**Kick-off memo: folding GPS camera quadcopter**

Our customer is a retail brand that sells hobby electronics through chains and online. It wants a camera quadcopter that finds its position by GPS, senses obstacles, and folds for a day bag. It plans 100,000 a year and reopens the price every spring, so we aim for 42 dollars ex works, battery included.

What it must do:

- Weigh less than 250 g ready to fly, the limit above which many of the brand's markets add rules.
- Folded, with blades and sensing unit on, fit the brand's existing case: 220 × 210 × 85 mm inside.
- Fly 24 minutes on one charge at an average draw of 39 W, from a 7.4 V battery like the rest of the brand's range.
- Lift at least twice its own weight at full power, to hold its place in a breeze.
- Let the owner swap the battery without tools, and charge it outside the aircraft from a USB-C lead.
- Tilt the camera from level to straight down by remote control within 3 seconds. Standing on a flat floor, the camera must clear it at every angle.
- Sense obstacles ahead, behind, to both sides and above. The owner can take this unit off and refit it without tools, and cannot fit it backwards.
- After a fall of 0.5 m onto paving, need no more than cheap outer parts, which the owner can change with a screwdriver.
- Work outdoors in dry weather, 0 to 40 °C.

We are a moulder of small plastic goods with a hand-assembly line. Two limits apply. Our toolroom can take on only one mould with slides for this job; all others must open straight. We have no plastic welding, so housings must close by other means.

# The design

**What 250 g and 24 minutes ask for**

At the mass limit the aircraft weighs 0.25 × 9.81 = 2.45 N, so each of four rotors carries 0.61 N in hover. Full power must give at least 4.9 N in all.

The flight needs 39 W × 0.4 h = 15.6 Wh, and a tenth of the charge is kept back to spare the cells. Two 2,200 mAh lithium polymer cells in series would hold 16.3 Wh, of which nine tenths last only 22.6 minutes. Two of 2,400 mAh hold 2 × 3.7 × 2.4 = 17.8 Wh and weigh 76 g. They are 72 mm long instead of 66, and the battery case and the body's tail are longer to suit. Two steel-can 18650 cells would weigh about 90 g, and that difference is too much here. The average current is 39 / 7.4 = 5.3 A, against the cells' 7.2 A continuous. Full power draws up to 17 A, against 19.2 A in bursts, behind a 20 A fuse.

**Large, slow rotors**

For a given thrust, the ideal hover power is inversely proportional to rotor diameter. A 100 mm rotor would need 1.46 times the power of a 146 mm one, and a heavier battery with it. I take 146 mm, on bought brushless motors that drive the blades directly.

The motors are rated at 12 mN m and peak at 19. Hover should take about 6.6 mN m at 6,400 rpm. At 10,000 rpm I estimate 1.5 N per rotor.

Each blade swings on its own step screw, 5.7 mm from the rotor's axis. It straightens as it spins, folds for the case, and comes off with one screw. The blades are PA6, which fills sections 0.7 mm thick and bends in a knock.

**Getting it into the case**

The rotors stand 220 mm apart across and 208 mm along. With 23.3 mm pods, fixed arms would measure 243 mm across, which the case does not take. So each arm turns 135° on a vertical pivot.

If all four folded rearward, the rear pods would reach 137 mm behind the middle, and with the nose at 104 mm the length would be 241 mm. The front arms therefore fold rearward and the rear arms forward. The pods then lie beside the body with 28 mm between them. With the blades laid back along the arms, the folded aircraft measures about 199 × 185 × 76 mm.

**Keeping the arms open**

The rotor's reaction, 19 N mm at most, acts toward folding, so friction alone is not enough. A 3.5 mm steel ball stands on a coil spring in the arm's heel and runs on a track under the stub's upper cheek, with a notch at each end.

- Spring rate: 79,000 × 0.5⁴ / (8 × 2.8³ × 4) = 7.0 N/mm.
- In a notch it is compressed 1.4 mm, which gives 9.6 N.
- On a 35° flank at 6.5 mm radius: 9.6 × tan 35° × 6.5 = 44 N mm toward the stop.

That is 2.3 times the reaction. The pivot is a 5 mm boss moulded with the belly, with 0.2 mm of play on diameter. The arm also has 0.2 mm of height to spare between the stub's cheeks. These stop its tilt over a length of about 13 mm, so the pod can rise by 0.2 × 54 / 13 = 0.8 mm. I accept that in place of a bushed hinge, which the price does not carry.

**Moulded arms, open below**

Carbon tubes would be stiffer, but each needs a separate pod, a hinge end and gluing. The price decides for one ABS moulding: a channel 14.4 × 8.2 mm with 0.9 mm walls.

Full thrust bends it with 1.5 × 50.8 = 76 N mm. On a section modulus of about 30 mm³ that is under 3 MPa. Twist matters more in an open channel, so crossed ribs brace it, and the motor's three leads pass beneath them.

The leg closes the channel from below. It carries a post that rises into a socket under the motor, so a landing load goes to the motor's deck. Two screws release it. The foot is a TPE moulding on a barbed peg.

**Belly, frame and a light lid**

The belly carries the lower halves of the four stubs and the battery bay. The frame adds the upper halves and a ribbed deck. Closed on each other, they make each stub a box 17 mm deep.

Two mouldings this long never shrink quite alike. The frame therefore receives the belly's pivots and pegs in slots that run along each stub, with 0.35 mm each way. The four directions together centre it.

The top shell carries no arm, so it can be PP, lighter than ABS, with a 0.75 mm wall. It should be ordered as an impact copolymer, as plain PP is brittle near 0 °C. Fifteen slots in a scoop on the nose let air in over the main board. The GPS module lies on the deck at the tail and looks up through this shell.

**One mould with slides**

At 100,000 a year all the plastic pieces are injection moulded. The foot's barb takes the one mould with slides. Everything else is arranged to open straight:

- camera and cradle split on the tilt axis;
- the head splits through its emitters' holes;
- the head's hooks are formed through windows above their barbs.

Without welding, the housings close with thread-forming screws, mostly 1.4 mm. Foam pads are die-cut.

**A camera that only tilts**

A stabilised mount needs more axes, motors and sensors than 42 dollars allows. The camera turns on one axis between two cheeks under the nose.

If 8 g hung at the camera's face, 13.6 mm from the axis, it would need 0.008 × 9.81 × 13.6 = 1.1 mN m. A 6 mm stepper with a 136:1 gearbox and acetal gears of 26 and 30 teeth gives 10 mN m, and pulls out of step at 20. Even the gearbox's 25 mN m puts only 25 / 6.5 = 3.8 N on a tooth, about 20 MPa against acetal's 60, so an end stop does not overload the gears. At 40°/s, 90° takes 2.3 s.

The axis lies 22.6 mm above the floor. The face's lower corner sweeps a 16.6 mm radius, which leaves 6 mm.

**Battery and sensing head**

The battery slides in from the tail on rails, and a tongue of its own floor latches behind an edge of the belly. Its contacts and USB-C socket face forward, so it charges once it is out. The cells have 1.8 mm to swell.

The head holds five infrared emitters and one receiver, which looks up from inside a baffle. Its spigot is round in front and square behind, so it enters one way only. It is 2.9 mm into its collar before the four pins reach their socket. Two sloped hooks let it be pushed on and pulled off.

**Wiring, assembly and service**

Motor leads run along the arm, round the pivot and through a loop in the stub that gives slack for folding. The camera's flat cable loops above the chin. Button, lamp and tilt plugs have two, three and four ways, so none fits another's socket.

The belly is filled first: button, downward camera, video and power boards, then the camera cradle. Complete arms drop onto their pivots, followed by springs and balls. The frame closes the hinges, and the main board, top shell, head, battery and blades follow. Legs, blades, head and battery come off without opening the body; an arm does not.

**Check against the brief**

- Under 250 g: missed on present figures. The budget is 224 g, but the pieces add up to an estimated 260 g. The walls are already thin, so after weighing first parts the saving must come from ribs, boards and bought parts. With the receivers below it comes to about 260 + 2 = 262 g, so at least 13 g must go: lighter motors first, as the four weigh 32 g, if they still hover on 39 W and lift 5.4 N, a tenth above the 4.9 N needed.
- Case: met, 199 × 185 × 76 mm in 220 × 210 × 85.
- 24 minutes at 39 W and 7.4 V: not shown, and still to be tested. With a tenth of the charge kept back, 17.8 × 0.9 / 39 gives 24.6 minutes, but leaves out what the cells lose at 5.3 A and near 0 °C. Their discharge curves must still show 15.6 Wh, or the cells must grow.
- Twice its weight: about 6 N against 2.5 N, an estimate; to be tested, with the lighter motors if they are taken.
- Battery swap and USB-C charging: met.
- Camera: met, 2.3 s of the 3 allowed and 6 mm of clearance. It does not steady the picture.
- Obstacle sensing: refitting without tools, one way round, is met. Sensing ahead, behind and to the sides is missed: emitters look in all five directions, but the only receiver faces up, and echoes from the level ones cross its view at right angles. So each level emitter must get a receiver that looks the same way, walled off from it and set on the head's split; receivers and walls add about 2 g, and the head must find room for them. As only four pins lead down, the head's board must fire and read the pairs in turn; whether they and the present upward pair catch echoes, and at what range, is to be tested.
- Fall of 0.5 m: doubtful, and to be tested. Walls of 0.75 to 1.05 mm are thin for it. The fall brings 0.26 × 9.81 × 0.5 = 1.3 J. An arm reaches ABS's 40 MPa at 40 × 30 / 50.8 = 24 N, bent by about 2.7 mm, so all four take up only 0.13 J before they yield. As an arm comes out only once the body is opened, each leg must give way before its arm, or the arm must be made to come off from outside.
- 0 to 40 °C: to be tested, the top shell first.
- One mould with slides, no welding: met.
- 42 dollars: not costed. Moulded arms, plain pivots, the tilt-only camera and straight-opening moulds serve it.

The model that follows has neither the saving in mass, nor the added receivers, nor the change to legs or arms yet, and must not be released until all three are made, the whole is costed and the tests above are passed.

design.py (build123d, millimetres) builds the pieces and their assembly, and ends with product, the parts list, where each made piece names the folder of its shop programs. Its other words: bodies: what moves as one, the first standing still; joins: how the copies of a body hold; joints: a tree, each at 0 in the pose drawn; after: joints that move first; holds_by: the pair that keeps a setting, or hand, or load; stops: copies that meet at the end of a range; couples: gears, screws, belts and cables; followers: pushed along until they touch; springs: their two ends; cables: drawn only; order: each copy with the way it comes from, and how far; show: about six seconds of the product at work; comes_out: pulls right out; limbs: a latch, tab or flap that bends as part of its piece; yearly: how many are made in a year; spec: the ratings, loads, sizes and flows of such a product; drives: what moves each axis; tools: tool points with their payload; balances: it walks, flies, swims or balances. Part 1 of 3:

FILE: design.py
"""Foldable GPS camera quadcopter with an obstacle-sensing head. The nose points to -y, the aircraft's left to +x."""
import math
from functools import cache

from build123d import *


WALL, SMALL_WALL, HEAD_WALL = 0.9, 1.0, 1.05  # of the airframe, of legs and camera, and of the head
TOP_WALL, SKIN = 0.75, 0.9  # of the top shell, and of the battery's case
RIB = 0.9
PLAY = 0.2  # between mouldings that move on each other
SEAM_GAP = 0.1  # where one shell is let into another
DRAFT = 1.0
CORE_DRAFT = 0.6  # on ribs, bosses and bores
SHUT_OFF = 3.5  # lean of edges along which a mould's halves shut on each other
COVE = 0.45  # radius of inside corners

# Thread-forming screws: diameter, pilot, clearance hole, well for the head, boss
SMALL = dict(d=1.4, pilot=1.1, clear=1.6, well=3.1, boss=3.2)
MEDIUM = dict(d=1.7, pilot=1.35, clear=2.1, well=3.7, boss=3.7)
LARGE = dict(d=2.2, pilot=1.75, clear=2.8, well=4.8, boss=5.0)

# Body heights
BELLY_Z, SHOULDER_Z, SEAM_Z, DECK_Z = 10.5, 22, 30.5, 39.5
CHIN_Z, BROW_Z = 42.8, 45.4  # the nose trim lies between these
SEAM_FOOT_Y, CHIN_FLARE = -73, 2.6  # behind the eyes the seam falls to the deck's height, and the chin widens to meet it
# Half plan of the top shell, nose to tail: x and y at the brow's height, corner radius, and how x and y lean for each mm upward
SIDES = [(0, -105, 110, 0, 0.48), (21, -102, 12, -0.14, 0.44), (35.6, -89, 7, -0.15, 0.26), (38.6, -39.3, 5, -0.07, -0.25),
         (25.1, -19.5, 6, -0.18, -0.07), (21.5, 76, 5, -0.18, -0.12), (14, 81, 12, -0.14, -0.17), (0, 83, 45, 0, -0.18)]
# Roof: y, half width and height of the flat band's edge, slope of the facets beside it
ROOF = [(-112, 20.6, 44, 0.21), (-100, 20.5, 50, 0.21), (-92, 20.3, 52.4, 0.21), (-71, 19.8, 54.7, 0.22), (-45, 19, 55.5, 0.23), (-20, 18.3, 54.8, 0.27),
        (0, 17.6, 53.3, 0.33), (31, 16.4, 50.4, 0.4), (50, 15.3, 48.4, 0.42), (74, 14.2, 46.2, 0.44), (81, 13.8, 44.3, 0.45), (92, 13.3, 38.4, 0.45)]
CROWN, ROOF_EDGE = 0.6, 1.2
SHOULDER_RIM_Y = -42  # the rim ends bluntly where it meets the front stub
SCOOP_Y, SCOOP_Z, SCOOP_HALF = -75.4, 52.7, 16.4  # air scoop on the nose: its back edge, floor and half width
SLOTS, SLOT_PITCH, SLOT_W = 15, 2.15, 1.1
HULL_FRONT, HULL_DRAFT, HULL_EDGE = -62, 6, 4
RISER_Y = -63.2  # step from the shoulders' underside up to the chin
CHIN = [(-75, 32.4), (-86, 35.4), (-110, 42.4)]  # underside of the nose: y, z
EYE_AT, EYE_TURN, EYE_HALF, EYE_Z = (27.6, -94.8), 42, 9.6, (41.5, 47.6)

# Stubs and arms; along an arm u runs outward from the hinge and v toward the side that it folds to
HINGE_X, HINGE_Y = 68, 75.5
ARM_LENGTH, ARM_ANGLE, FOLD = 50.8, 34, 135
STUB_ANGLE = {-1: 34, 1: 36}  # front, rear
STUB_LENGTH, STUB_INNER = {-1: 52, 1: 67}, 76  # in the belly; the upper halves run on to the frame's rails
STUB_R, STUB_FLARE, STUB_Z, STUB_BEVEL, STUB_DRAFT = 9.4, 2.5, 22.5, 1.2, 1.5
ARM_Z, ARM_TOP, ARM_HALF, ARM_BEVEL = 27, 35.2, 7.2, 1
HEEL_U, HEEL_V = -5.5, -9.7  # the heel stops the open arm on the end of the stub's wall
POCKET_U = {-1: -20.5, 1: -21.3}  # the end of the pocket stops the folded arm
PIVOT_D, PIVOT_TOP, HINGE_SEAT = 5.0, 36, 37
# Detent: a sprung ball stands in each arm's heel, and runs on a track under the stub's upper cheek with a notch at each end
BALL_D, DETENT_R, DETENT_ANGLE, BALL_LIFT, NOTCH_FLANK, TRACK_W = 3.5, 6.5, 250, 0.55, 35, 1.2
BALL_Z, SPRING_Z = ARM_TOP + PLAY + BALL_LIFT - BALL_D / 2, ARM_Z + 0.95
SPRING_D, SPRING_WIRE, SPRING_COILS, SPRING_FREE = 3.3, 0.5, 4, 6.3  # 10 N in a notch; greased, 170 N mm fold the arm, against the rotor's 19 at most
SPRING_L = BALL_Z - math.sqrt((BALL_D / 2) ** 2 - (SPRING_D / 2 - SPRING_WIRE) ** 2) - SPRING_Z
LEAD_CLIP, LEAD_POST = (-35, 3.4), 1.6  # two posts in each stub hold the motor's leads under the seam
POD_D, POD_TOP, POD_DRAFT, POD_EDGE, MOTOR_Z, MOTOR_DECK = 23.3, 44.8, 1.6, 0.5, 41, 1.2
BRACE_PITCH, BRACE_Z, ARM_COVE = 13.4, 29.3, 0.55  # crossed ribs in the arm; the leads pass under them
COVER_U, COVER_SCREWS = 10.5, (BRACE_PITCH, ARM_LENGTH)
POST_U, POST_HALF, SOCKET_H = 2.25, 5.65, 2.5  # the leg runs on as a post, up to a socket under the motor
LEG = [(11, 0, 9), (9.7, 5.5, 1.8), (2.5, 5.3, 1.8)]  # half plan under the pod, from the rotor's axis
LEG_SLIM, LEG_FLOOR, FOOT_H, FOOT_WALL, FOOT_PEG, FOOT_BARB = 0.45, 1.5, 4.8, 1.5, (2.4, 4.8), 0.5

# Motors and blades
BELL_D, BELL_H, MOTOR_H, SHAFT_D = 20.4, 7.7, 12, 1.5
STATOR_D, STATOR_H, STATOR_Z = 17, 3, 5.3
MOTOR_PCD = 11  # three M1.6
BLADE_PIVOT, HUB_D, HUB_H, END_PLAY = 5.7, 7, 5.3, 0.1
SHOULDER_D, SHOULDER_L, BLADE_HEAD, BLADE_THREAD = 2.7, 4.6, (5, 1), (2, 2.4)
# Blade: distance from the pivot, chord, pitch angle, mid-chord ahead of the pivot, its height over the bell, thickness
BLADE = [(2.2, 4.2, 18, 0, 3.3, 2.3), (5, 5.8, 24, 0, 3.5, 1.8), (8, 9.4, 27, -0.1, 3.6, 1.45), (11, 12.7, 26, -0.3, 3.6, 1.25), (14.5, 15.2, 24, -0.6, 3.5, 1.1),
         (19, 17, 21.5, -1, 3.3, 1), (24, 17.8, 19, -1.5, 3, 0.9), (30, 17.7, 16.5, -2, 2.7, 0.85), (37, 16.9, 14, -2.3, 2.4, 0.8), (44, 15.6, 12, -2.3, 2.2, 0.75),
         (50, 14.1, 10.5, -2.1, 2.2, 0.75), (55.5, 12.3, 10, -1.8, 2.3, 0.7), (60.5, 10.2, 9.5, -1.3, 2.4, 0.7), (64.5, 7.9, 9, -0.8, 2.5, 0.7),
         (67.5, 5.2, 9, -0.3, 2.7, 0.7)]
CAMBER, BLADE_LAND = 0.035, 0.5
# Corner: side (+1 left), end (+1 rear), the rotor's angle, and each blade's swing from its spread position
CORNERS = {"front left": (1, -1, 77, (-32, -34)), "front right": (-1, -1, 6, (-62, -66)),
           "rear left": (1, 1, 171, (-46, -54)), "rear right": (-1, 1, 106, (-64, -61))}

# Camera
TILT_Y, TILT_Z, TILT, TILT_STOP = -86.6, 22.6, 90, 95
BARREL_R, BARREL_HALF, FACE_AHEAD = 9.6, 13.9, 13.6
FACE = [(0, -9.5, 60), (12.1, -8.8, 2.6), (13.1, 0, 30), (12.1, 8.8, 2.6), (0, 9.5, 60)]
LENS_X, LENS_UP, LENS_D, GLASS, WINDOW_T = 6, 0.3, 6.8, (7.5, 0.8), 1.2
JOURNAL_D, JOURNAL_BORE, JOURNAL_END = 6, 3.8, 16.2
CAMERA_SCREWS = [(4.4, 5.5), (0.6, -5.5)]
FRONT_CAMERA, FLOW_CAMERA = (LENS_D - 0.1, 11, 8), (5, 7, 7)  # lens, length, and side of the square holder
HOLDER_AT, HOLDER_PLAY, LENS_SUNK = 0.65, 0.03, 0.3  # the holder's shoulder lies at that share of the length
# The flat cable is 6 wide, and 12.5 at its 24-way end: it leaves by a slot in the housing's back and enters by one in the chin
RIBBON_X, RIBBON_W, RIBBON_SLOT, RIBBON_UP, RIBBON_Y = -5, 6, (13.2, 1.5), 5.4, -78.5
CHEEK_R, CHEEK_IN, CHEEK_OUT, CRADLE_BACK, BRIDGE_Y = 9.8, 14.2, 22.7, -63.6, -76.7
CHEEK_SCREWS = [(17, -93.8), (-17, -93.8), (0, -66.7)]
CRADLE_MOUNTS, CRADLE_WAY = [(8.2, -70), (-8.2, -70)], (-19.8, -14.8, -73.2, -65.8, 1)  # the way passes the tilt motor's plug
MODULE, WHEEL_TEETH, PINION_TEETH, BACKLASH = 0.5, 30, 26, 0.08
GEAR_X, GEAR_W, WHEEL_SEAT, PINION_SEAT = 19.9, 1.3, (4, 1.4, 0.1), (2, 0.5, 0.06)  # seats: diameter, flat from the axis, interference
GEAR_GATE, GATE_POCKET = (0, -3.8), (2.2, 0.4)  # the pocket keeps the gate's vestige off the cheek's wall
PINION_Y = TILT_Y + MODULE * (WHEEL_TEETH + PINION_TEETH) / 2
GEARBOX_X, GEARBOX, TILT_CAN = 16.6, (6, 9), (6, 9)  # diameters and lengths

# Obstacle head: sections along y with half width and half height
HEAD_Z, HEAD_EDGE, HEAD = 68, 0.5, [(-42.6, 16.3, 7.8), (-20.5, 16.75, 8), (-4, 15, 5.8)]
NECK_Y, NECK, NECK_Z, NECK_DRAFT = -23.4, (22.4, 23, 5), 52.8, 5
COLLAR, COLLAR_Z, COLLAR_WALL, HOOK_W, HOOK_BARB = (9.9, 17), 45.8, 1, 4, 0.55
SPIGOT_Z, SPIGOT_PLAY = 44.4, 0.08  # the spigot is 2.9 into the collar before the pins reach their socket
BAFFLE = (-3.9, 3.9, -30.7, -17.9, 1.2)  # inside of the wall that screens the receiver from the emitters
EMITTER_HOLE, EMITTER_Y = 5.5, -24
SKY_WINDOW, SKY_EMITTER = (0, -24.2, 7, 7.5), (7.4, -31.8)
HEAD_BOARD, HEAD_BOARD_Z = (21, -40, -6, 0.8), 64.2  # width, from y, to y, thickness
HEAD_SCREWS = [(8, -37.5), (-8, -37.5), (6.5, -8.4), (-6.5, -8.4)]

# Battery: slides in from the tail
PACK_HALF, PACK_FRONT, PACK_Z, PACK_TOP, CAP_TOP = 18, -12.6, BELLY_Z + WALL + 0.05, 33.1, 40.5
PACK_BOARD_Y, PACK_SCREWS = -5.6, [(12.5, -9.5), (-12.5, -9.5), (13.2, 73.7), (-13.2, 73.7)]
CELL, CELL_PAD, CELL_PAD_Y = (33, 72, 8), (24, 32, 2), 18  # the cells are stuck on the pad, and have room to swell under the lid
CUSHION, CUSHION_X = (6, 15, 1.5), 13  # between the cells' ends and the bulkheads
BULKHEAD_Y = PACK_BOARD_Y + 1.25 + RIB
CELL_Y, CELL_Z = BULKHEAD_Y + CUSHION[2] + CELL[1] / 2, PACK_Z + SKIN + CELL_PAD[2]
LATCH_HALF, LATCH_T, LATCH_Y, LATCH_LIFT, LATCH_SLIT = 9, 1.5, (58, 75), 1.5, 1.1
BARB_H, BARB_PLAY, FLOOR_END, THUMB_HALF = 1, 0.3, 78.5, 6
GUIDE_H, GUIDE_PLAY = 2.5, 0.12  # the belly's rails
LOCATING_RIBS, STUB_RIBS = (-7.6, 14), (28.4, 59)  # on the belly's walls: those that rise into the top shell, and those beside the rear stubs

# Frame: its rails and cross ribs lie over the battery and guide it
DECK_HALF, DECK_Y, RAIL_X, RAIL_Z = 18.5, (-57.5, 62), 16.5, PACK_TOP + PLAY
CROSS_RIBS = (-55, -33, -12.2, -3.4, 23.4, 50.6)

# Boards: width, from y, to y, thickness; their heights and screws
MAIN_BOARD, MAIN_Z, MAIN_SCREWS = (38, -58, 32, 0.8), 42, [(16, -55), (-16, -55), (16, 7), (-16, 7)]
POWER_BOARD, POWER_Z, POWER_SCREWS = (30, -34, -14, 0.8), 16.9, [(12, -17), (-12, -17), (12, -31), (-12, -31)]
LAMP_BOARD, LAMP_Z, LAMP_SCREWS = (52, -92, -83, 0.8), 42.8, [(12, -87.5), (-12, -87.5)]
VIDEO_BOARD, VIDEO_Z, VIDEO_SCREWS = (32, -57, -36, 0.8), 19, [(13.5, -38.5), (-13.5, -54.5)]
BOARD_REST = (0, CROSS_RIBS[2])  # a post under the middle of the main board
BOARD_PIN, BOARD_PIN_D, BOARD_PIN_HOLE, BOARD_PIN_Z = (5.6, CROSS_RIBS[3]), 2.6, 3.2, 43  # guides the main board, and lifts the frame's gate clear of it
FLOW_Y, BUTTON_Y, BUTTON_D, GPS_Y, GPS_TAPE = -48, -27, 7, 51, (14, 14, 1)
GPS_SIDE, GPS_PATCH, GPS_CAN = 18, 15, 1.6
AERIAL_X, AERIAL_Y, AERIAL_Z, AERIAL_D = 20, -38, 13.2, 3
SWITCH_H, SWITCH_TRAVEL, BUTTON_GAP, BUTTON_WALL = 4.3, 0.25, 0.3, 1.2
# Sockets on the main board: x, y and the direction of the mouth
MOTOR_SOCKETS = {"front left": (15.1, -43, 0), "front right": (-15.1, -43, 180), "rear left": (10.5, 28.1, 90), "rear right": (-10.5, 28.1, 90)}
KEY_SOCKET, LAMP_SOCKET, TILT_SOCKET = (15.6, -31, 0), (8.9, -54.6, -90), (-8.9, -54.6, -90)  # of two, three and four ways, so that each takes its own lead only
SIX_WAY_SOCKETS = {"video": (0, -54.6, -90), "gps": (0, 28.6, 90)}
SUPPLY_HOLES, SUPPLY_PLUG, SUPPLY_PITCH = (12, -19), (-5.5, -24.5), 5  # XT30 pitch
# Screws that close the body: x, y and the height of the seat
NOSE_SCREW, SHOULDER_SCREW, TAIL_SCREW = (27.5, -77, 40), (32, -52, DECK_Z - 2 * WALL), (13.8, 58, DECK_Z + 0.6)
STUB_SCREW_UV = (-40, -7.5)
# Pegs across the seam make each stub a closed box: u, and the wall that they stand at
STUB_PEGS, STUB_PEG_D = {-1: [(-14, -1), (-23, 1)], 1: [(-14, -1), (-23.8, 1), (-52, 1)]}, 1.8
STUB_SLIDE = 0.35  # pegs and pivots lie in slots along each stub, with this room each way: together they centre the frame, however the two shrink
TRIM_PEG = (9, -97.5)


# ---------------------------------------------------------------- shapes that the pieces share

def turned(u, v, angle, at=(0, 0)):
    c, s = math.cos(math.radians(angle)), math.sin(math.radians(angle))
    return at[0] + u * c - v * s, at[1] + u * s + v * c


def slope(angle):
    return math.tan(math.radians(angle))


def both(half):
    """A whole outline from its half at +x."""
    return [*half, *((-x, y, r) for x, y, r in reversed(half) if x)]


def pair(x, y, *rest):
    return [(x, y, *rest), (-x, y, *rest)]


def oblong(x0, x1, y0, y1, r=0):
    return [(x0, y0, r), (x1, y0, r), (x1, y1, r), (x0, y1, r)]


def outline(corners, z=0, inset=0):
    """A closed wire at height z through corners (x, y, radius), moved inward by inset."""
    if sum(a[0] * b[1] - a[1] * b[0] for a, b in zip(corners, corners[1:] + corners[:1])) < 0:
        corners = corners[::-1]
    points, bends, edges = [Vector(x, y, z) for x, y, _ in corners], [], []
    ways = [(b - a).normalized() for a, b in zip(points, points[1:] + points[:1])]
    for k, (point, (_, _, r)) in enumerate(zip(points, corners)):
        a, b = ways[k - 1], ways[k]
        half = math.atan2(a.cross(b).Z, a.dot(b)) / 2
        inward, side = Vector(-a.Y - b.Y, a.X + b.X).normalized(), math.copysign(1, half)
        point, r = point + inward * inset / math.cos(half), r and max(r - side * inset, 0.3)
        run = r * abs(math.tan(half))
        bends.append((point - a * run, point + inward * side * r * (1 / math.cos(half) - 1), point + b * run))
    for bend, following in zip(bends, bends[1:] + bends[:1]):
        if (bend[2] - bend[0]).length > 1e-6:
            edges.append(Edge.make_three_point_arc(*bend))
        if (following[0] - bend[2]).length > 1e-6:
            edges.append(Edge.make_line(bend[2], following[0]))
    return Wire(edges)


def tapered(corners, root, tip, draft=DRAFT, inset=0):
    """A solid with that outline at height root, narrowing by the draft toward height tip."""
    face, way = Face(outline(corners, 0, inset)), Vector(0, 0, abs(tip - root))
    solid = Solid.extrude_taper(face, way, draft) if draft else Solid.extrude(face, way)
    return Pos(0, 0, root) * (solid if tip > root else solid.mirror(Plane.XY))


def slab(x0, x1, y0, y1, z0, z1):
    return Solid.make_box(abs(x1 - x0), abs(y1 - y0), abs(z1 - z0), Plane((min(x0, x1), min(y0, y1), min(z0, z1))))


def across(profile, x0, x1, inset=0):
    """A side profile of corners (y, z, radius), drawn out from x0 to x1."""
    return Plane.YZ * tapered(profile, x0, x1, 0, inset)


def peg(x, y, d, root, tip, draft=CORE_DRAFT):
    """A round boss or core pin of diameter d at its tip, growing by the draft toward its root."""
    plane, length = Plane((x, y, root), z_dir=(0, 0, tip - root)), abs(tip - root)
    return Solid.make_cone(d / 2 + length * slope(draft), d / 2, length, plane) if draft else Solid.make_cylinder(d / 2, length, plane)


def rod(d, a, b):
    return Solid.make_cylinder(d / 2, (Vector(b) - Vector(a)).length, Plane(a, z_dir=Vector(b) - Vector(a)))


def rib(x0, x1, y0, y1, root, tip):
    """A rib that has this plan at its tip."""
    return tapered(oblong(x0, x1, y0, y1), root, tip, CORE_DRAFT, -abs(tip - root) * slope(CORE_DRAFT))


def well(screw, x, y, mouth, seat, inset=0):
    """The pocket for a screw's head; with inset, the same pocket with that much wall round it."""
    return peg(x, y, screw["well"] + 2 * inset, mouth, seat + math.copysign(inset, seat - mouth))


def hole(screw, x, y, z):
    return peg(x, y, screw["clear"], z - 2 * WALL, z + 2 * WALL, 0)


def pilot(screw, x, y, mouth, floor):
    """The core hole for a screw, with its lead-in."""
    way = math.copysign(0.3, floor - mouth)
    return peg(x, y, screw["pilot"], mouth, floor, 0) + peg(x, y, screw["pilot"], mouth - way / 3, mouth + way, 40)


def web(a, b, root, tip, thickness=RIB):
    """A straight rib between two points of the plan."""
    way = Vector(b) - Vector(a)
    return Pos(*a) * Rot(0, 0, math.degrees(math.atan2(way.Y, way.X))) * rib(0, way.length, -thickness / 2, thickness / 2, root, tip)


def arc_rib(r, thickness, start, end, root, tip):
    """A rib round the z axis from one angle to another, with draft on its sides and ends."""
    grow = abs(tip - root) * slope(CORE_DRAFT)
    section = Wire.make_polygon([(r - thickness / 2 - grow, 0, root), (r + thickness / 2 + grow, 0, root), (r + thickness / 2, 0, tip), (r - thickness / 2, 0, tip)])
    sector = [(0, 0, 0), *((*turned(2 * r, 0, start + (end - start) * k / 3), 0) for k in range(4))]
    return Solid.revolve(Face(section), 360, Axis.Z) & tapered(sector, root, tip, CORE_DRAFT, -grow)


def edges_at(solid, z):
    return [e for e in solid.edges() if abs(e.bounding_box().min.Z - z) < 1e-3 and abs(e.bounding_box().max.Z - z) < 1e-3]


def eased(solid, z, r):
    """Rounds the edges that lie at height z."""
    return solid.fillet(r, edges_at(solid, z)) if r > 0.25 else solid


def corners_of(solid, way, *features):
    """The sharp outside (+1) or inside (-1) corners of a solid: all of them, or those round these features of it."""
    sides, boxes = {}, [feature.bounding_box() for feature in features]
    for face in solid.faces():
        for edge in face.edges():
            sides.setdefault(edge, []).append(face)
    near = lambda point: not boxes or any(all(low - 0.01 < at < high + 0.01 for low, at, high in zip(box.min, point, box.max)) for box in boxes)
    turn = lambda edge, a, b: a.normal_at(edge @ 0.5).cross(b.normal_at(edge @ 0.5)).dot(edge % 0.5)
    return [edge for edge, faces in sides.items() if len(faces) == 2 and near(edge @ 0.5) and way * turn(edge, *faces) > 0.3]


def coved(solid, *features):
    """The solid with its inside corners rounded, or with these features joined to it and rounded into it."""
    solid = solid.fuse(*features) if features else solid
    return solid.fillet(COVE, corners_of(solid, -1, *features))


def footed(feature, z):
    """A rib or boss whose root is rounded into the flat wall at height z."""
    box = feature.bounding_box()
    wall = slab(box.min.X - 1, box.max.X + 1, box.min.Y - 1, box.max.Y + 1, z, z + math.copysign(WALL, z - box.center().Z))
    return coved(wall + feature) - wall


def between(rows, at):
    """The row at that place, on smooth curves through the given rows."""
    k = max(i for i, row in enumerate(rows[:-1]) if row[0] <= at)
    rate = lambda i, j: (rows[min(i + 1, len(rows) - 1)][j] - rows[i][j]) / (rows[i + 1][0] - rows[i][0])
    def lean(i, j):
        p, q = rate(max(i - 1, 0), j), rate(min(i, len(rows) - 2), j)
        return 2 * p * q / (p + q) if p * q > 0 else 0
    h = rows[k + 1][0] - rows[k][0]
    t = (at - rows[k][0]) / h
    return [(1 + 2 * t) * (1 - t) ** 2 * rows[k][j] + t * (1 - t) ** 2 * h * lean(k, j) + t * t * (3 - 2 * t) * rows[k + 1][j] + t * t * (t - 1) * h * lean(k + 1, j)
            for j in range(len(rows[0]))]


# ---------------------------------------------------------------- body

STUBS = [(side, end) for side, end, *_ in CORNERS.values()]


def on_stub(side, end, u, v):
    x, y = turned(u, -v, STUB_ANGLE[end], (HINGE_X, HINGE_Y))
    return side * x, end * y


def on_arm(side, end, u, v=0):
    x, y = turned(u, -v, ARM_ANGLE, (HINGE_X, HINGE_Y))
    return side * x, end * y


def at_hinge(side, end, solid):
    """Puts what is drawn in an arm's u and v at that corner's hinge."""
    heading = math.degrees(math.atan2(end * slope(ARM_ANGLE), side))
    return Pos(side * HINGE_X, end * HINGE_Y) * Rot(0, 0, heading) * (solid if side * end < 0 else solid.mirror(Plane.XZ))


def stub_half(u):
    return STUB_R / math.cos(math.radians(STUB_FLARE)) - u * slope(STUB_FLARE)


def stub_plan(side, end, length):
    back = -length
    return [(*on_stub(side, end, u, v), r) for u, v, r in [(back, -stub_half(back), 0), (stub_half(0) / slope(STUB_FLARE), 0, STUB_R), (back, stub_half(back), 0)]]


def stub(side, end, root, face, inset=0, length=None):
    """One half of a stub, from the seam to its bevelled upper or lower face."""
    way = math.copysign(1, face - root)
    solid = tapered(stub_plan(side, end, length or STUB_LENGTH[end]), root - way * inset, face - way * inset, STUB_DRAFT, inset - inset * slope(STUB_DRAFT))
    return eased(solid, face - way * inset, STUB_BEVEL) if inset == WALL else solid.chamfer(STUB_BEVEL - 0.6 * inset, None, edges_at(solid, face - way * inset))


def stub_pegs(side, end):
    return [on_stub(side, end, u, wall * (stub_half(u) - WALL - STUB_PEG_D / 2 - 0.2)) for u, wall in STUB_PEGS[end]]


def stub_slot(side, end, at, d, root, tip):
    """A slot along the stub, or the boss round it, d wide at its tip."""
    plan = [(*turned(u, v, side * end * STUB_ANGLE[end], at), r) for u, v, r in oblong(-d / 2 - STUB_SLIDE, d / 2 + STUB_SLIDE, -d / 2, d / 2, d / 2)]
    return tapered(plan, root, tip, CORE_DRAFT, -abs(tip - root) * slope(CORE_DRAFT))


def fork(side, end, seam, cheek):
    """The gap for the arm between a stub's cheeks: short on the side of the stop, long on the side that the arm folds to."""
    stop = [(*on_arm(side, end, u, v), 0) for u, v in [(HEEL_U - 0.1, 0), (HEEL_U - 0.1, -14), (14, -14), (14, 14)]]
    return tapered(stop + [(*on_arm(side, end, POCKET_U[end], v), 0) for v in (14, 0)], seam, cheek)


def ring(z):
    return both([(x + (z - BROW_Z) * lean_x, y + (z - BROW_Z) * lean_y, r) for x, y, r, lean_x, lean_y in SIDES])


def flanks(inset, z0, z1):
    return Solid.make_loft([outline(ring(z), z, inset * 1.04) for z in (z0, z1)], ruled=True)


@cache
def roof(inset):
    sections, count = [], 27
    for k in range(count):
        y = ROOF[0][0] + (ROOF[-1][0] - ROOF[0][0]) * k / (count - 1)
        _, half, z, fall = between(ROOF, y)
        z -= inset * math.hypot(1, between(ROOF, min(y + 1, ROOF[-1][0]))[2] - between(ROOF, y)[2], fall / 2)
        facets = [(0, z + 2 * CROWN, 0.8 * half ** 2 / (2 * CROWN)), (half, z, 6), (48, z - fall * (48 - half), 0), (48, 15, 0)]
        sections.append(Plane.XZ * outline(both(facets), -y))
    return Solid.make_loft(sections)


@cache
def canopy(inset):
    """The top shell's plain form: leaning flanks under the faceted roof."""
    solid = flanks(inset, SEAM_Z - 1 - inset, 58) & roof(inset)
    if inset:
        return solid
    upward = [e for f in solid.faces() if f.normal_at().Z > 0.7 for e in f.edges()]
    return solid.fillet(ROOF_EDGE, [e for e in upward if upward.count(e) == 1])


def scoop(inset):
    ramp = [(SCOOP_Y - 3.2, SCOOP_Z, 0), (SCOOP_Y + 3, SCOOP_Z + 6.2, 0), (-110, SCOOP_Z + 6.2, 0), (-110, SCOOP_Z, 0)]
    plan = both([(SCOOP_HALF + 1.3, -108, 0), (SCOOP_HALF + 0.3, SCOOP_Y + 5, 0)])
    return across(ramp, -25, 25, -inset) & tapered(plan, SCOOP_Z + 5, SCOOP_Z - 3, 5, -inset)


def neck_plan(z):
    w, l, r = NECK
    shrink = (HEAD_Z - HEAD[1][2] - z) * slope(NECK_DRAFT)
    return oblong(-w / 2 + shrink, w / 2 - shrink, NECK_Y - l / 2 + shrink, NECK_Y + l / 2 - shrink, r - shrink)


@cache
def top_form(inset):
    return canopy(inset).cut(scoop(inset), tapered(neck_plan(59), 59, NECK_Z - inset, NECK_DRAFT, -inset - SEAM_GAP))


def nose_plan():
    """All that lies ahead of the front stubs."""
    return both([(50, -125, 0)] + [(*on_stub(1, -1, u, -stub_half(u)), 0) for u in (-12, -48)])


TRIM_Z = (CHIN_Z + BROW_Z) / 2


def nose_seam(front, gap):
    """All that lies under the seam ahead of the front stubs; between the eyes it runs at height front."""
    y, deck = EYE_AT[1], DECK_Z + SEAM_GAP
    side = [(-130, SHOULDER_Z), (-130, front), (y, front), (y + 2, TRIM_Z), (y + 7, TRIM_Z), (SEAM_FOOT_Y, deck), (-30, deck), (-30, SHOULDER_Z)]
    return across([(*corner, 0) for corner in side], -70, 70) & tapered(nose_plan(), SEAM_Z - 1, BROW_Z + 1, SHUT_OFF, gap - slope(SHUT_OFF - DRAFT))


def eye(side, grow=0):
    """The lamp's almond outline, drawn through the corner of the nose."""
    low, high = EYE_Z
    tips = [(way * (EYE_HALF + 3 * grow), TRIM_Z) for way in (-1, 1)]
    almond = Wire([Edge.make_three_point_arc(tips[0], (0, low - grow), tips[1]), Edge.make_three_point_arc(tips[1], (1, high + grow), tips[0])])
    solid = Pos(*EYE_AT) * Rot(90, EYE_TURN, 0) * Pos(0, 0, -5) * Solid.extrude(Face(almond), (0, 0, 10))
    return solid if side > 0 else solid.mirror(Plane.YZ)


def top_reliefs():
    """What is left open under the top shell's rim: the seam, the nose trim, the stubs and the battery."""
    return [slab(-90, 90, -140, 120, 0, SEAM_Z), nose_seam(BROW_Z, -2),
            *(stub(side, end, SEAM_Z - 0.5, DECK_Z, -SEAM_GAP) & slab(side * 20, side * 47, -90, 90, 20, 50) for side, end in STUBS),
            *(tapered(oblong(side * 36, side * 42, -46, SHOULDER_RIM_Y), SEAM_Z - 1, DECK_Z - STUB_BEVEL, STUB_DRAFT) for side in (1, -1)),
            tapered(oblong(-PACK_HALF, PACK_HALF, 70, 95), SEAM_Z - 1, CAP_TOP + PLAY, DRAFT, -PLAY - 0.15), eye(1), eye(-1)]


# Round at the front and square at the rear, so that the head goes in one way round only
COLLAR_PLAN = [(x, y, COLLAR[0] / 2 - 0.5 if y < NECK_Y else 1) for x, y, _ in oblong(-COLLAR[0] / 2, COLLAR[0] / 2, NECK_Y - COLLAR[1] / 2, NECK_Y + COLLAR[1] / 2)]


def collar(top, bottom, inset=0):
    """The collar's bore, or with inset what fits it."""
    return tapered(COLLAR_PLAN, top, bottom, CORE_DRAFT, inset - (top - COLLAR_Z) * slope(CORE_DRAFT))


TOP_BOSSES = [*pair(*NOSE_SCREW), *pair(*SHOULDER_SCREW), *pair(*TAIL_SCREW)]
TOP_BOSS_Z = [NOSE_SCREW[2] + WALL] * 2 + [DECK_Z] * 2 + [TAIL_SCREW[2] + WALL] * 2


def make_top_shell():
    with BuildPart() as shell:
        add(top_form(0) - top_form(TOP_WALL))
        for relief in top_reliefs():
            add(relief, mode=Mode.SUBTRACT)
        add([peg(x, y, MEDIUM["boss"], 58, z) & canopy(WALL / 2) for (x, y, _), z in zip(TOP_BOSSES, TOP_BOSS_Z)])
        add(collar(NECK_Z - WALL / 2, COLLAR_Z, -COLLAR_WALL))  # guides the head's spigot, and its hooks catch underneath; two ribs brace it
        add([web(a, b, 58, COLLAR_Z + 2.5, 0.7) & top_form(WALL / 2) for a, b in (((-30, NECK_Y), (30, NECK_Y)), ((0, NECK_Y - 20), (0, NECK_Y + 20)))])
        add([collar(NECK_Z + 1, COLLAR_Z - 1), tapered(COLLAR_PLAN, NECK_Z + 0.1, NECK_Z - 0.7, 35, -0.5)], mode=Mode.SUBTRACT)
        add([pilot(MEDIUM, x, y, z, z + 6.5) & canopy(TOP_WALL + 0.1) for (x, y, _), z in zip(TOP_BOSSES, TOP_BOSS_Z)], mode=Mode.SUBTRACT)
        with Locations((0, SCOOP_Y - 1.9, SCOOP_Z + 1)), GridLocations(SLOT_PITCH, 1, SLOTS, 1):
            Box(SLOT_W, 2.2, 8, mode=Mode.SUBTRACT)  # cooling slots in the scoop's back
    return shell.part


def hull_plan():
    waist, *tail = [corner for corner in ring(SEAM_Z) if corner[0] >= 0][4:]
    return both([(waist[0] + (waist[0] - tail[0][0]) * (waist[1] - HULL_FRONT) / (tail[0][1] - waist[1]), HULL_FRONT, 13), *tail])


def hull(inset, top):
    solid = tapered(hull_plan(), top, BELLY_Z + inset, HULL_DRAFT, inset - (top - SEAM_Z) * slope(HULL_DRAFT))
    return eased(solid, BELLY_Z + inset, HULL_EDGE - inset)


@cache
def belly_form(inset):
    """Hull, shoulders, chin and the stubs' lower halves."""
    _, _, front, shoulder, waist = ring(SEAM_Z)[:5]
    inward = (1.5 * waist[0] - 0.5 * shoulder[0], 1.5 * waist[1] - 0.5 * shoulder[1], 0)
    shoulders = tapered(both([(shoulder[0] - 6, RISER_Y, 1.5), (shoulder[0] - 0.7, RISER_Y + 7, 3), shoulder, inward]), SEAM_Z + 4 + inset, SHOULDER_Z + inset, 3,
                        inset - (4 + inset) * slope(3))
    back = RISER_Y + 9 + 2 * inset
    underside = [(back, CHIN[0][1], 0), (*CHIN[0], 15), (*CHIN[1], 25), (*CHIN[2], 0), (CHIN[2][0], 60, 0), (back, 60, 0)]
    chin = tapered(both([(x + CHIN_FLARE * (k > 2), y, r) for k, (x, y, r, *_) in enumerate(SIDES[:5])]), BROW_Z + inset, SEAM_Z, 4,
                   inset - inset * slope(4)) & across(underside, -50, 50, inset)
    return hull(inset, SEAM_Z + 1 + inset).fuse(eased(shoulders, SHOULDER_Z + inset, 2 - inset), chin,
                                                *(stub(side, end, SEAM_Z + 0.5, STUB_Z, inset) for side, end in STUBS))


BELLY_WELLS = [*TOP_BOSSES[:4], *((*on_stub(side, 1, *STUB_SCREW_UV), SEAM_Z - WALL) for side in (1, -1))]
BELLY_WELL_Z = [CHIN[0][1]] * 2 + [SHOULDER_Z] * 2 + [STUB_Z] * 2


# Under the battery: two windows for air, and one for the latch, whose rear edges are the catch; a slot runs on between them for the thumb that draws the battery out
BAY_WINDOWS = [oblong(-15.5, 15.5, -4.5, 19, 3), oblong(-15.5, 15.5, 22.5, 45.5, 3), oblong(-LATCH_HALF - 0.6, LATCH_HALF + 0.6, LATCH_Y[0] - 3, LATCH_Y[1] + BARB_PLAY, 0.5),
               oblong(-THUMB_HALF, THUMB_HALF, LATCH_Y[1], FLOOR_END + 1)]


def belly_reliefs():
    """What is left open above the belly's rim: the seam, the forks, the eyes and the battery bay's mouth."""
    return [slab(-110, 110, -140, 120, SEAM_Z, 80) - nose_seam(CHIN_Z, SEAM_GAP), *(fork(side, end, SEAM_Z + 0.2, ARM_Z - PLAY) for side, end in STUBS),
            eye(1), eye(-1),
            tapered(both([(PACK_HALF - 6, FLOOR_END, 0), (PACK_HALF, FLOOR_END - 2.5, 0), (PACK_HALF, 95, 0)]), SEAM_Z + 1, BELLY_Z - 1, DRAFT, -PLAY - 0.1)]


def ribbon_slot(x, y, z0, z1):
    w, t = RIBBON_SLOT
    return tapered(oblong(x - w / 2, x + w / 2, y - t / 2, y + t / 2, 0.5), z0, z1, 0)


def chin_floor(y):
    """Height of the chin's inner face."""
    return between([(y, z) for y, z in CHIN[::-1]], y)[1] + WALL


def battery_rail(side):
    """A rail with its lead-in, and the gusseted stop at its front."""
    floor, guide = BELLY_Z + WALL, PACK_HALF + PLAY
    rail, end, root = PACK_HALF - (SEAM_Z - floor - GUIDE_H) * slope(CORE_DRAFT) + GUIDE_PLAY, FLOOR_END - 8, floor - WALL / 2
    plan = [(rail, PACK_FRONT - 0.5), (rail + WALL, PACK_FRONT - 0.5), (rail + WALL, end - 4), (rail + WALL + 0.6, end), (rail + 0.6, end), (rail, end - 4)]
    stop = rib(side * (guide - 3.6), side * (guide + 0.9), PACK_FRONT - WALL - 0.1, PACK_FRONT - 0.1, root, floor + 3.8)
    gusset = rib(side * (guide - 2.4), side * (guide - 2.4 + RIB), PACK_FRONT - 6, PACK_FRONT - 0.5, root, floor + 3.8)
    return footed(tapered([(side * x, y, 0) for x, y in plan], root, floor + GUIDE_H, CORE_DRAFT, -(GUIDE_H + WALL / 2) * slope(CORE_DRAFT)), floor) + footed(stop + gusset, floor)


def pivot(side, end):
    """An arm's pivot, with the shoulder and the curved rib on which the detent's spring presses the arm."""
    at, floor = on_stub(side, end, 0, 0), STUB_Z + WALL
    pin = peg(*at, PIVOT_D, ARM_Z - 1, PIVOT_TOP)
    return [footed(pin.chamfer(0.3, None, edges_at(pin, PIVOT_TOP)) + peg(*at, PIVOT_D + 2.4, floor - WALL / 2, ARM_Z), floor),
            at_hinge(side, end, footed(arc_rib(DETENT_R, RIB, DETENT_ANGLE - 8, DETENT_ANGLE + FOLD + 8, floor - WALL / 2, ARM_Z), floor))]


def make_belly():
    floor, guide = BELLY_Z + WALL, PACK_HALF + PLAY
    holder, shoulder = FLOW_CAMERA[2] / 2 + HOLDER_PLAY, BELLY_Z + LENS_SUNK + HOLDER_AT * FLOW_CAMERA[1]
    square = lambda half, r=0: oblong(-half, half, FLOW_Y - half, FLOW_Y + half, r)
    wall_rib = lambda side, y, top: rib(side * (guide + 0.3), side * 30, y - RIB / 2, y + RIB / 2, floor - WALL / 2, top)
    seam, *openings = belly_reliefs()
    # all but the shell lies inside or underneath
    ribs = [wall_rib(side, y, SEAM_Z + 2) & hull(WALL / 2, SEAM_Z + 2) for side in (1, -1) for y in (*LOCATING_RIBS, *STUB_RIBS)]
    wells = [well(MEDIUM, x, y, z + WALL * 0.8, seat, WALL) & belly_form(WALL / 2) + slab(-60, 60, -99, 99, z + 2, 50) for (x, y, seat), z in zip(BELLY_WELLS, BELLY_WELL_Z)]
    pegs = [peg(x, y, STUB_PEG_D + 1, STUB_Z, SEAM_Z) & stub(side, end, SEAM_Z + 0.5, STUB_Z, WALL / 2) for side, end in STUBS for x, y in stub_pegs(side, end)]
    # the lamp board's posts, with the ribs that carry the cradle
    lamp_posts = [(peg(x, y, SMALL["boss"], CHIN[0][1], LAMP_Z) + web((x, y), (x, RISER_Y + 0.2), CHIN[0][1], DECK_Z - 1)) & belly_form(WALL / 2) for x, y in LAMP_SCREWS]
    with BuildPart() as belly:
        add((belly_form(0) - belly_form(WALL)).fuse(*ribs))
        add(seam, mode=Mode.SUBTRACT)
        add([*wells[:4], *pegs, *lamp_posts])
        rim = edges_at(belly.part, SEAM_Z) + edges_at(belly.part, CHIN_Z)
        fillet([edge for edge in corners_of(belly.part, -1) if edge not in rim], COVE)
        for opening in openings:
            add(opening, mode=Mode.SUBTRACT)
        add([*wells[4:], *(battery_rail(side) for side in (1, -1)), *(part for side, end in STUBS for part in pivot(side, end))])
        add([wall_rib(side, y, SEAM_Z + 2) & flanks(TOP_WALL + SEAM_GAP, SEAM_Z - 1, SEAM_Z + 4) for side in (1, -1) for y in LOCATING_RIBS])
        add([well(MEDIUM, x, y, z - 2, seat) for (x, y, seat), z in zip(BELLY_WELLS, BELLY_WELL_Z)], mode=Mode.SUBTRACT)
        add([hole(MEDIUM, *place) for place in BELLY_WELLS], mode=Mode.SUBTRACT)
        for side, end in STUBS:  # posts for the leads, the pegs' tips, and the pivot's cores
            at, core_top = on_stub(side, end, 0, 0), ARM_Z - PLAY - 1.2
            add([peg(*on_stub(side, end, LEAD_CLIP[0], LEAD_CLIP[1] + way * (LEAD_POST + 1) / 2), LEAD_POST, STUB_Z + WALL / 2, SEAM_Z) for way in (1, -1)])
            add([peg(x, y, d, SEAM_Z + z0, SEAM_Z + z1, lean) for x, y in stub_pegs(side, end) for d, z0, z1, lean in ((STUB_PEG_D, -0.5, 1.7, 0), (1.2, 1.7, 2, 45))])
            add([eased(peg(*at, PIVOT_D, STUB_Z - 1, core_top), core_top, COVE), pilot(LARGE, *at, PIVOT_TOP, ARM_Z + 1)], mode=Mode.SUBTRACT)
        posts = [(x, y, z) for places, z in ((POWER_SCREWS, POWER_Z), (VIDEO_SCREWS, VIDEO_Z)) for x, y in places]
        add([footed(peg(x, y, SMALL["boss"], floor - WALL / 2, top), floor) for x, y, top in posts])
        add([pilot(SMALL, x, y, top, top - 4.7) for x, y, top in [*posts, *((x, y, LAMP_Z) for x, y in LAMP_SCREWS)]], mode=Mode.SUBTRACT)
        add([peg(x, y, 1.6, chin_floor(y) - WALL / 2, BROW_Z - 0.4) for x, y in pair(*TRIM_PEG)])
        add([footed(tapered(square(holder + RIB + 0.1, 1), floor - WALL / 2, shoulder + 1.5, CORE_DRAFT), floor),  # a square seat stops and clocks the flow camera
             rib(AERIAL_X - 2.4, AERIAL_X + 2.4, AERIAL_Y - 3, AERIAL_Y + 3, floor - WALL / 2, AERIAL_Z)])
        add([tapered(square(holder - 0.5), shoulder + 1, floor, CORE_DRAFT), tapered(square(holder), shoulder + 2, shoulder, 0),
             tapered(square(holder + 0.35), shoulder + 1.55, shoulder + 1, 35)], mode=Mode.SUBTRACT)
        add(rod(AERIAL_D + 0.05, (AERIAL_X, AERIAL_Y - 4, AERIAL_Z), (AERIAL_X, AERIAL_Y + 4, AERIAL_Z)), mode=Mode.SUBTRACT)
        add([peg(0, FLOW_Y, FLOW_CAMERA[0] + PLAY, BELLY_Z - 1, floor + 1, 0), peg(0, BUTTON_Y, BUTTON_D + 2 * PLAY, BELLY_Z - 1, floor + 1, 0),
             *(peg(x, y, MEDIUM["well"] + 0.8, BELLY_Z - 1, floor + 1, 0) for x, y, _ in pair(*TAIL_SCREW)),
             *(hole(SMALL, x, y, CHIN[0][1]) for x, y in CRADLE_MOUNTS), tapered(oblong(*CRADLE_WAY), CHIN[0][1] - 1, CHIN[0][1] + 2, 0),
             ribbon_slot(RIBBON_X + 0.3, RIBBON_Y, CHIN[0][1], CHIN[0][1] + 3.5),
             *(tapered(window, BELLY_Z - 1, floor + 1, 0) for window in BAY_WINDOWS)], mode=Mode.SUBTRACT)
        with BuildSketch(Plane.XY.offset(BELLY_Z - 1)):  # vents under the video board and the power board
            for x, y, count in ((8.4, FLOW_Y, 6), (11, (POWER_BOARD[1] + POWER_BOARD[2]) / 2, 3)):
                with Locations(*pair(x, y)), GridLocations(1, 3.6, 1, count):
                    SlotOverall(6, 2.2)
        extrude(amount=WALL + 2, mode=Mode.SUBTRACT)
    return belly.part


def notch(angle, way):
    """A notch across the track, set off so that the ball rests on the flank that drives the arm to its stop."""
    flank = lambda z: (BALL_D / 2 - (z - BALL_Z) * math.cos(math.radians(NOTCH_FLANK))) / math.sin(math.radians(NOTCH_FLANK))
    low, top, flat = ARM_TOP, BALL_Z + BALL_D / 2 + 0.3, 0.9
    profile = [(flank(low), low), (flank(top), top), (flank(top) - flat, top), (2 * flank(top) - flat - flank(low), low)]
    return Rot(0, 0, angle) * across([(way * t, z, 0) for t, z in profile], DETENT_R - 2, DETENT_R + 1.3)


def detent_track():
    """The ball's track, with a notch for the open arm and one for the folded."""
    track = footed(arc_rib(DETENT_R, TRACK_W, DETENT_ANGLE - 32, DETENT_ANGLE + FOLD + 32, DECK_Z - WALL / 2, ARM_TOP + PLAY), DECK_Z - WALL)
    return track.cut(notch(DETENT_ANGLE, 1), notch(DETENT_ANGLE + FOLD, -1))


DECK = oblong(-DECK_HALF, DECK_HALF, *DECK_Y, 2)
# The first window leaves wider strips, as these carry the front stubs' bending across the deck
DECK_BAYS = [(*CROSS_RIBS[:2], 4), (*CROSS_RIBS[1:3], 2), (*CROSS_RIBS[3:5], 2), (CROSS_RIBS[4], GPS_Y - 7, 2)]
DECK_WINDOWS = [*(oblong(-13.8, 13.8, y0 + strip, y1 - strip, 3.5) for y0, y1, strip in DECK_BAYS),
                *(oblong(s * 21, s * 31, -48.5, -39.5, 3) for s in (1, -1)), *(oblong(s * 17.6, s * 22.2, 36, 48, 2.2) for s in (1, -1))]


def upper_stub(side, end, inset=0):
    return stub(side, end, SEAM_Z, DECK_Z, inset, STUB_INNER)


def frame_stub(side, end):
    """A stub's upper half: the boss and track over the hinge, and slots for the belly's pivot and pegs."""
    at, under, room = on_stub(side, end, 0, 0), DECK_Z - WALL, upper_stub(side, end, WALL / 2)
    shell = upper_stub(side, end) - upper_stub(side, end, WALL)
    with BuildPart() as half:
        add(coved(shell, *(stub_slot(side, end, place, STUB_PEG_D + 2 * RIB, DECK_Z, SEAM_Z) & room for place in stub_pegs(side, end))))
        # under the deck's edge the walls are unbevelled, and their draft runs the other way
        add((tapered(stub_plan(side, end, STUB_INNER), DECK_Z, SEAM_Z, CORE_DRAFT, -0.2) - room) & tapered(oblong(-DECK_HALF - 1, DECK_HALF + 1, -99, 99), SEAM_Z, DECK_Z))
        add(tapered(oblong(side * (RAIL_X - 0.2), side * 95, end * 10, end * 99), DECK_Z, SEAM_Z - 1), mode=Mode.INTERSECT)
        add(fork(side, end, SEAM_Z - 0.2, ARM_TOP + PLAY), mode=Mode.SUBTRACT)
        add([footed(peg(*at, PIVOT_D + SEAM_GAP + 2 * (STUB_SLIDE + RIB), under + WALL / 2, ARM_TOP + PLAY), under), at_hinge(side, end, detent_track())])
        add([*(stub_slot(side, end, place, STUB_PEG_D, SEAM_Z - 0.1, under - 0.6) for place in stub_pegs(side, end)),
             stub_slot(side, end, at, PIVOT_D + SEAM_GAP, ARM_TOP, PIVOT_TOP), well(LARGE, *at, DECK_Z + 1, HINGE_SEAT), hole(LARGE, *at, HINGE_SEAT)], mode=Mode.SUBTRACT)
    return half.part

def make_frame():
    """The deck over the battery bay, with the upper halves of the four stubs."""
    under, root = DECK_Z - WALL, DECK_Z - WALL / 2
    rails = [web((x, CROSS_RIBS[0] - 1.5), (x, DECK_Y[1] - 3), root, SEAM_Z + 0.5, 1.2 * RIB) for x in (RAIL_X, -RAIL_X)]
    cross_ribs = [web((-RAIL_X, y), (RAIL_X, y), root, RAIL_Z, RIB * (1.5 if y >= BOARD_PIN[1] else 1)) for y in CROSS_RIBS]
    with BuildPart() as frame:
        # all but the stubs lies inside
        add(coved(tapered(DECK, under, DECK_Z, 0), *rails, *cross_ribs))
        add([frame_stub(side, end) for side, end in STUBS])
        # rails and stubs are shallower over the battery, and the rear stubs' walls thicker where they bridge it
        add(tapered(oblong(-PACK_HALF - 0.6, PACK_HALF + 0.6, CROSS_RIBS[1] + 10, 90), SEAM_Z - 1, RAIL_Z), mode=Mode.SUBTRACT)
        add([tapered(window, under - 0.1, DECK_Z + 1, 0) for window in DECK_WINDOWS], mode=Mode.SUBTRACT)
        for side in (1, -1):
            room = upper_stub(side, 1, WALL / 2) + tapered(DECK, SEAM_Z, DECK_Z, 0)
            add([web((side * (RAIL_X - 3), y), (side * (RAIL_X + 6), y + 3.4), under + WALL / 3, RAIL_Z + 0.02, 2.5 * RIB) & room for y in CROSS_RIBS[-2:]])
        # bosses for the belly's, the main board's and the top shell's screws
        add([footed(peg(x, y, MEDIUM["boss"], root, SEAM_Z), under) for x, y, _ in BELLY_WELLS[4:]])
        u, v = STUB_SCREW_UV
        add([web(on_stub(side, 1, u, v), on_stub(side, 1, u, -stub_half(u)), DECK_Z, SEAM_Z, 2 * RIB) & upper_stub(side, 1, WALL / 2) for side in (1, -1)])
        add([pilot(MEDIUM, x, y, SEAM_Z, under) for x, y, _ in BELLY_WELLS[4:]], mode=Mode.SUBTRACT)
        add([*(footed(peg(x, y, SMALL["boss"], root, MAIN_Z), DECK_Z) for x, y in MAIN_SCREWS), *(peg(x, y, SMALL["boss"], root, under - 2.2) for x, y in MAIN_SCREWS),
             footed(peg(*BOARD_REST, 2, root, MAIN_Z), DECK_Z), footed(peg(*BOARD_PIN, BOARD_PIN_D, root, BOARD_PIN_Z), DECK_Z)])
        add([pilot(SMALL, x, y, MAIN_Z, under - 1.3) for x, y in MAIN_SCREWS], mode=Mode.SUBTRACT)
        add([well(MEDIUM, x, y, root, seat, WALL) for x, y, seat in pair(*TAIL_SCREW)])
        add([well(MEDIUM, x, y, under - 1, seat) for x, y, seat in pair(*TAIL_SCREW)], mode=Mode.SUBTRACT)
        add([hole(MEDIUM, x, y, DECK_Z + 0.5) for x, y, _ in TOP_BOSSES[2:]], mode=Mode.SUBTRACT)
        # four ribs round the GPS module's can square it and its compass with the airframe
        gps_rib = footed(rib(GPS_PATCH / 2 + 0.05, GPS_PATCH / 2 + 0.05 + RIB, -4, 4, root, MAIN_Z - 0.2), DECK_Z)
        add([Pos(0, GPS_Y) * Rot(0, 0, angle) * gps_rib for angle in (0, 90, 180, 270)])
    return frame.part


def trim_skin(inset):
    """The nose's outer face, which leans back above the brow and in below it."""
    rings = [(BROW_Z, EYE_Z[0] - 1, 0.35), (BROW_Z, TRIM_Z, 0), (BROW_Z, BROW_Z + 0.1, 0.1), (EYE_Z[1] + 1, EYE_Z[1] + 1, 0)]
    return Solid.make_loft([outline(ring(of), z, inset + more) for of, z, more in rings], ruled=True)


def make_nose_trim():
    """The strip between the shells, with a lamp eye at each corner."""
    with BuildPart() as trim:
        add([slab(-EYE_AT[0], EYE_AT[0], -110, EYE_AT[1] + 3, CHIN_Z, BROW_Z), eye(1, -0.05), eye(-1, -0.05)])
        add(trim_skin(0.15), mode=Mode.INTERSECT)
        add([tapered(ring(BROW_Z), TRIM_Z + way * 5, TRIM_Z, DRAFT, 1.9) for way in (1, -1)], mode=Mode.SUBTRACT)
        add([tapered(oblong(x - 2.2, x + 2.2, -102.6, y + 2.2, 1), TRIM_Z - 0.6, TRIM_Z + 0.6, 0) for x, y in pair(*TRIM_PEG)])  # tabs for the belly's pegs
        add([peg(x, y, 1.8, CHIN_Z, BROW_Z, 0) for x, y in pair(*TRIM_PEG)], mode=Mode.SUBTRACT)
    return trim.part


def make_power_button():  # flush with the belly
    stem, floor = POWER_Z - SWITCH_H - BUTTON_GAP - BELLY_Z - WALL, BUTTON_WALL - WALL
    with BuildPart() as button:
        with BuildSketch(Plane.XZ):
            Polygon((0, -WALL), (BUTTON_D / 2 - 0.2, -WALL), (BUTTON_D / 2, 0.2 - WALL), (BUTTON_D / 2, 0), (BUTTON_D / 2 + 1.2, 0), (BUTTON_D / 2 + 1.2, BUTTON_WALL),
                    (BUTTON_D / 2 - BUTTON_WALL, BUTTON_WALL), (BUTTON_D / 2 - BUTTON_WALL - 0.1, floor), (1.1, floor), (1, stem), (0, stem), align=None)
        revolve(axis=Axis.Z)
    return button.part


# ---------------------------------------------------------------- arms, motors and blades

ARM_PLAN = [(ARM_LENGTH, -ARM_HALF, 0), (ARM_LENGTH, ARM_HALF, 0), (-ARM_HALF, ARM_HALF, ARM_HALF), (-ARM_HALF, -ARM_HALF, ARM_HALF - 0.1)]
HEEL = [(HEEL_U, -3, 0), (HEEL_U, HEEL_V, 0.3), (2, HEEL_V + 0.6, 5), (16, 2 - ARM_HALF, 0), (16, -3, 0)]
BALL_AT = turned(DETENT_R, 0, DETENT_ANGLE)
MOTOR_HOLES = [turned(MOTOR_PCD / 2, 0, angle) for angle in (0, 120, 240)]
LEAD_R, LEAD_EXIT, LEAD_TOP = 7.6, 128, 29.4  # where the leads drop through the motor's deck, and leave the arm's root


def pod(inset, z0, z1):
    return peg(ARM_LENGTH, 0, POD_D - 2 * inset - 2 * (z1 - ARM_Z) * slope(POD_DRAFT), z0, z1, POD_DRAFT)


@cache
def arm_form(inset):
    """Beam with its root and heel, and the pod up to its rim, or with an inset up to the motor's deck."""
    beam = tapered(ARM_PLAN, ARM_Z - inset, ARM_TOP - inset, DRAFT, inset - inset * slope(DRAFT))
    beam = beam.chamfer(ARM_BEVEL - 0.6 * inset, None, edges_at(beam, ARM_TOP - inset))
    if not inset:
        beam += tapered(HEEL, ARM_Z, ARM_TOP)
    return beam + (pod(inset, ARM_Z - inset, MOTOR_Z - MOTOR_DECK * inset / WALL) if inset else eased(pod(0, ARM_Z, POD_TOP), POD_TOP, POD_EDGE))


def heel_pocket(grow=0):
    corners = [(0.8, HEEL_V + 1.6, 0.8), (4, HEEL_V + 2.2, 0.8), (4, -5, 0.8), (0.8, -5, 0.8)]
    return eased(tapered(corners, ARM_Z - 1, ARM_TOP - WALL + grow, DRAFT, -grow), ARM_TOP - WALL + grow, COVE)


def ball_socket(grow=0):
    return peg(*BALL_AT, BALL_D + 2 * grow, ARM_TOP + 1, SPRING_Z - grow)


def lead_exit():
    return Rot(0, 0, LEAD_EXIT) * tapered(oblong(4.6, 10, -3.2, 3.2), ARM_Z - 1, LEAD_TOP)


def post_plan(grow):
    return oblong(ARM_LENGTH + POST_U - grow, ARM_LENGTH + POD_D, -POST_HALF - grow, POST_HALF + grow, 1.8 + grow)


def channel_plan():
    """The beam's open underside, round the bearing tube and the block for the ball's socket."""
    with BuildSketch() as plan:
        add(Face(outline(ARM_PLAN, 0, WALL)))
        Circle(PIVOT_D / 2 + 1.2, mode=Mode.SUBTRACT)
        add(Face(outline(oblong(-ARM_HALF, 0.6, HEEL_V, -2.4))), mode=Mode.SUBTRACT)
    return plan.face()


def brace_rooms():
    """The rooms between the crossed ribs that keep the open beam from twisting, the pod's wall across it, and the webs from the bearing tube to the root's wall."""
    half, step, thin = ARM_HALF - 0.75, BRACE_PITCH / 2, 2 * (BRACE_Z - ARM_Z) * slope(DRAFT)
    rays = [((k * BRACE_PITCH, 0), (way * step, v), RIB) for k, way in ((1, -1), (1, 1), (2, -1), (2, 1), (3, -1)) for v in (half, -half)]
    rays += [((0, 0), (-half, 0), RIB), *(((0, 0), (step, v), 1.6 * RIB) for v in (half, -half))]
    with BuildSketch() as plan:
        add(channel_plan())
        for start, way, thickness in rays:
            with Locations(start):
                Rectangle(math.hypot(*way), thickness - thin, math.degrees(math.atan2(way[1], way[0])), align=(Align.MIN, Align.CENTER), mode=Mode.SUBTRACT)
        for u, d in ((COVER_SCREWS[0], SMALL["boss"]), (ARM_LENGTH, POD_D - 0.3)):
            with Locations((u, 0)):
                Circle(d / 2, mode=Mode.SUBTRACT)
    rooms = [Pos(0, 0, ARM_Z) * Solid.extrude_taper(face, (0, 0, ARM_TOP - WALL - ARM_Z), DRAFT) for face in plan.faces()]
    rounded = lambda edge: edge.center().Z > (ARM_Z + 1 if edge.center().X > HEEL_U else ARM_TOP - WALL - 0.1)
    return [room.fillet(ARM_COVE, [edge for edge in corners_of(room, 1) if rounded(edge)]) for room in rooms]


def arm(hand):
    deck = MOTOR_Z - MOTOR_DECK
    with BuildPart() as part:
        add(arm_form(0))
        # all that follows lies inside
        add([Pos(0, 0, ARM_Z) * Solid.extrude_taper(channel_plan(), (0, 0, BRACE_Z - ARM_Z), DRAFT), *brace_rooms(), heel_pocket()], mode=Mode.SUBTRACT)
        add([eased(pod(WALL, ARM_Z - 1, deck), deck, COVE), eased(peg(ARM_LENGTH, 0, BELL_D - 0.2, POD_TOP + 1, MOTOR_Z), MOTOR_Z, COVE)], mode=Mode.SUBTRACT)
        # a rest and a boss for the cover, the post's socket, the pivot's bore, the ball's socket, motor holes and ways for the leads
        add([peg(2 * BRACE_PITCH, 0, 1.2, BRACE_Z, ARM_Z + SMALL_WALL), footed(peg(ARM_LENGTH, 0, SMALL["boss"], deck + WALL / 2, BRACE_Z), deck)])
        socket = footed(tapered(post_plan(SEAM_GAP + WALL), deck + WALL / 2, deck - SOCKET_H, CORE_DRAFT), deck)
        add((socket - tapered(post_plan(SEAM_GAP), deck + WALL, deck - 3, -CORE_DRAFT)) & pod(WALL / 2, ARM_Z, MOTOR_Z))
        add([peg(0, 0, PIVOT_D + PLAY, ARM_Z - 1, PIVOT_TOP), peg(0, 0, PIVOT_D + 0.3, ARM_Z - 0.1, ARM_Z + 0.4, 40),
             *(pilot(SMALL, u, 0, BRACE_Z, ARM_TOP - WALL) for u in COVER_SCREWS), ball_socket(), peg(*BALL_AT, BALL_D, ARM_TOP + 0.1, ARM_TOP - 0.4, 40)], mode=Mode.SUBTRACT)
        add([lead_exit(), peg(ARM_LENGTH, 0, 4.2, MOTOR_Z + 1, MOTOR_Z - 0.3)], mode=Mode.SUBTRACT)  # the recess clears the shaft's end
        with BuildSketch(Plane.XY.offset(deck - COVE)), Locations((ARM_LENGTH, 0)):
            with Locations(*MOTOR_HOLES):
                Circle(0.9)
            with Locations((-LEAD_R, 0)):
                SlotOverall(9.6, 2.8, rotation=90)  # passes the motor's plug
            with Locations((0, LEAD_R), (0, -LEAD_R)):
                Circle(1.9)  # these let air through the motor
        extrude(amount=MOTOR_DECK + 2 * COVE, mode=Mode.SUBTRACT)
    return part.part if hand > 0 else mirror(part.part, Plane.XZ)


def make_arm_a():
    """Front left and rear right."""
    return arm(1)


def make_arm_b():
    """Front right and rear left."""
    return arm(-1)


def make_detent_ball():
    with BuildPart() as ball:
        Sphere(BALL_D / 2)
    return ball.part


def make_detent_spring():
    with BuildPart() as spring:
        with BuildSketch():
            Circle(SPRING_D / 2)
            Circle(SPRING_D / 2 - SPRING_WIRE, mode=Mode.SUBTRACT)
        extrude(amount=SPRING_L)
    return spring.part
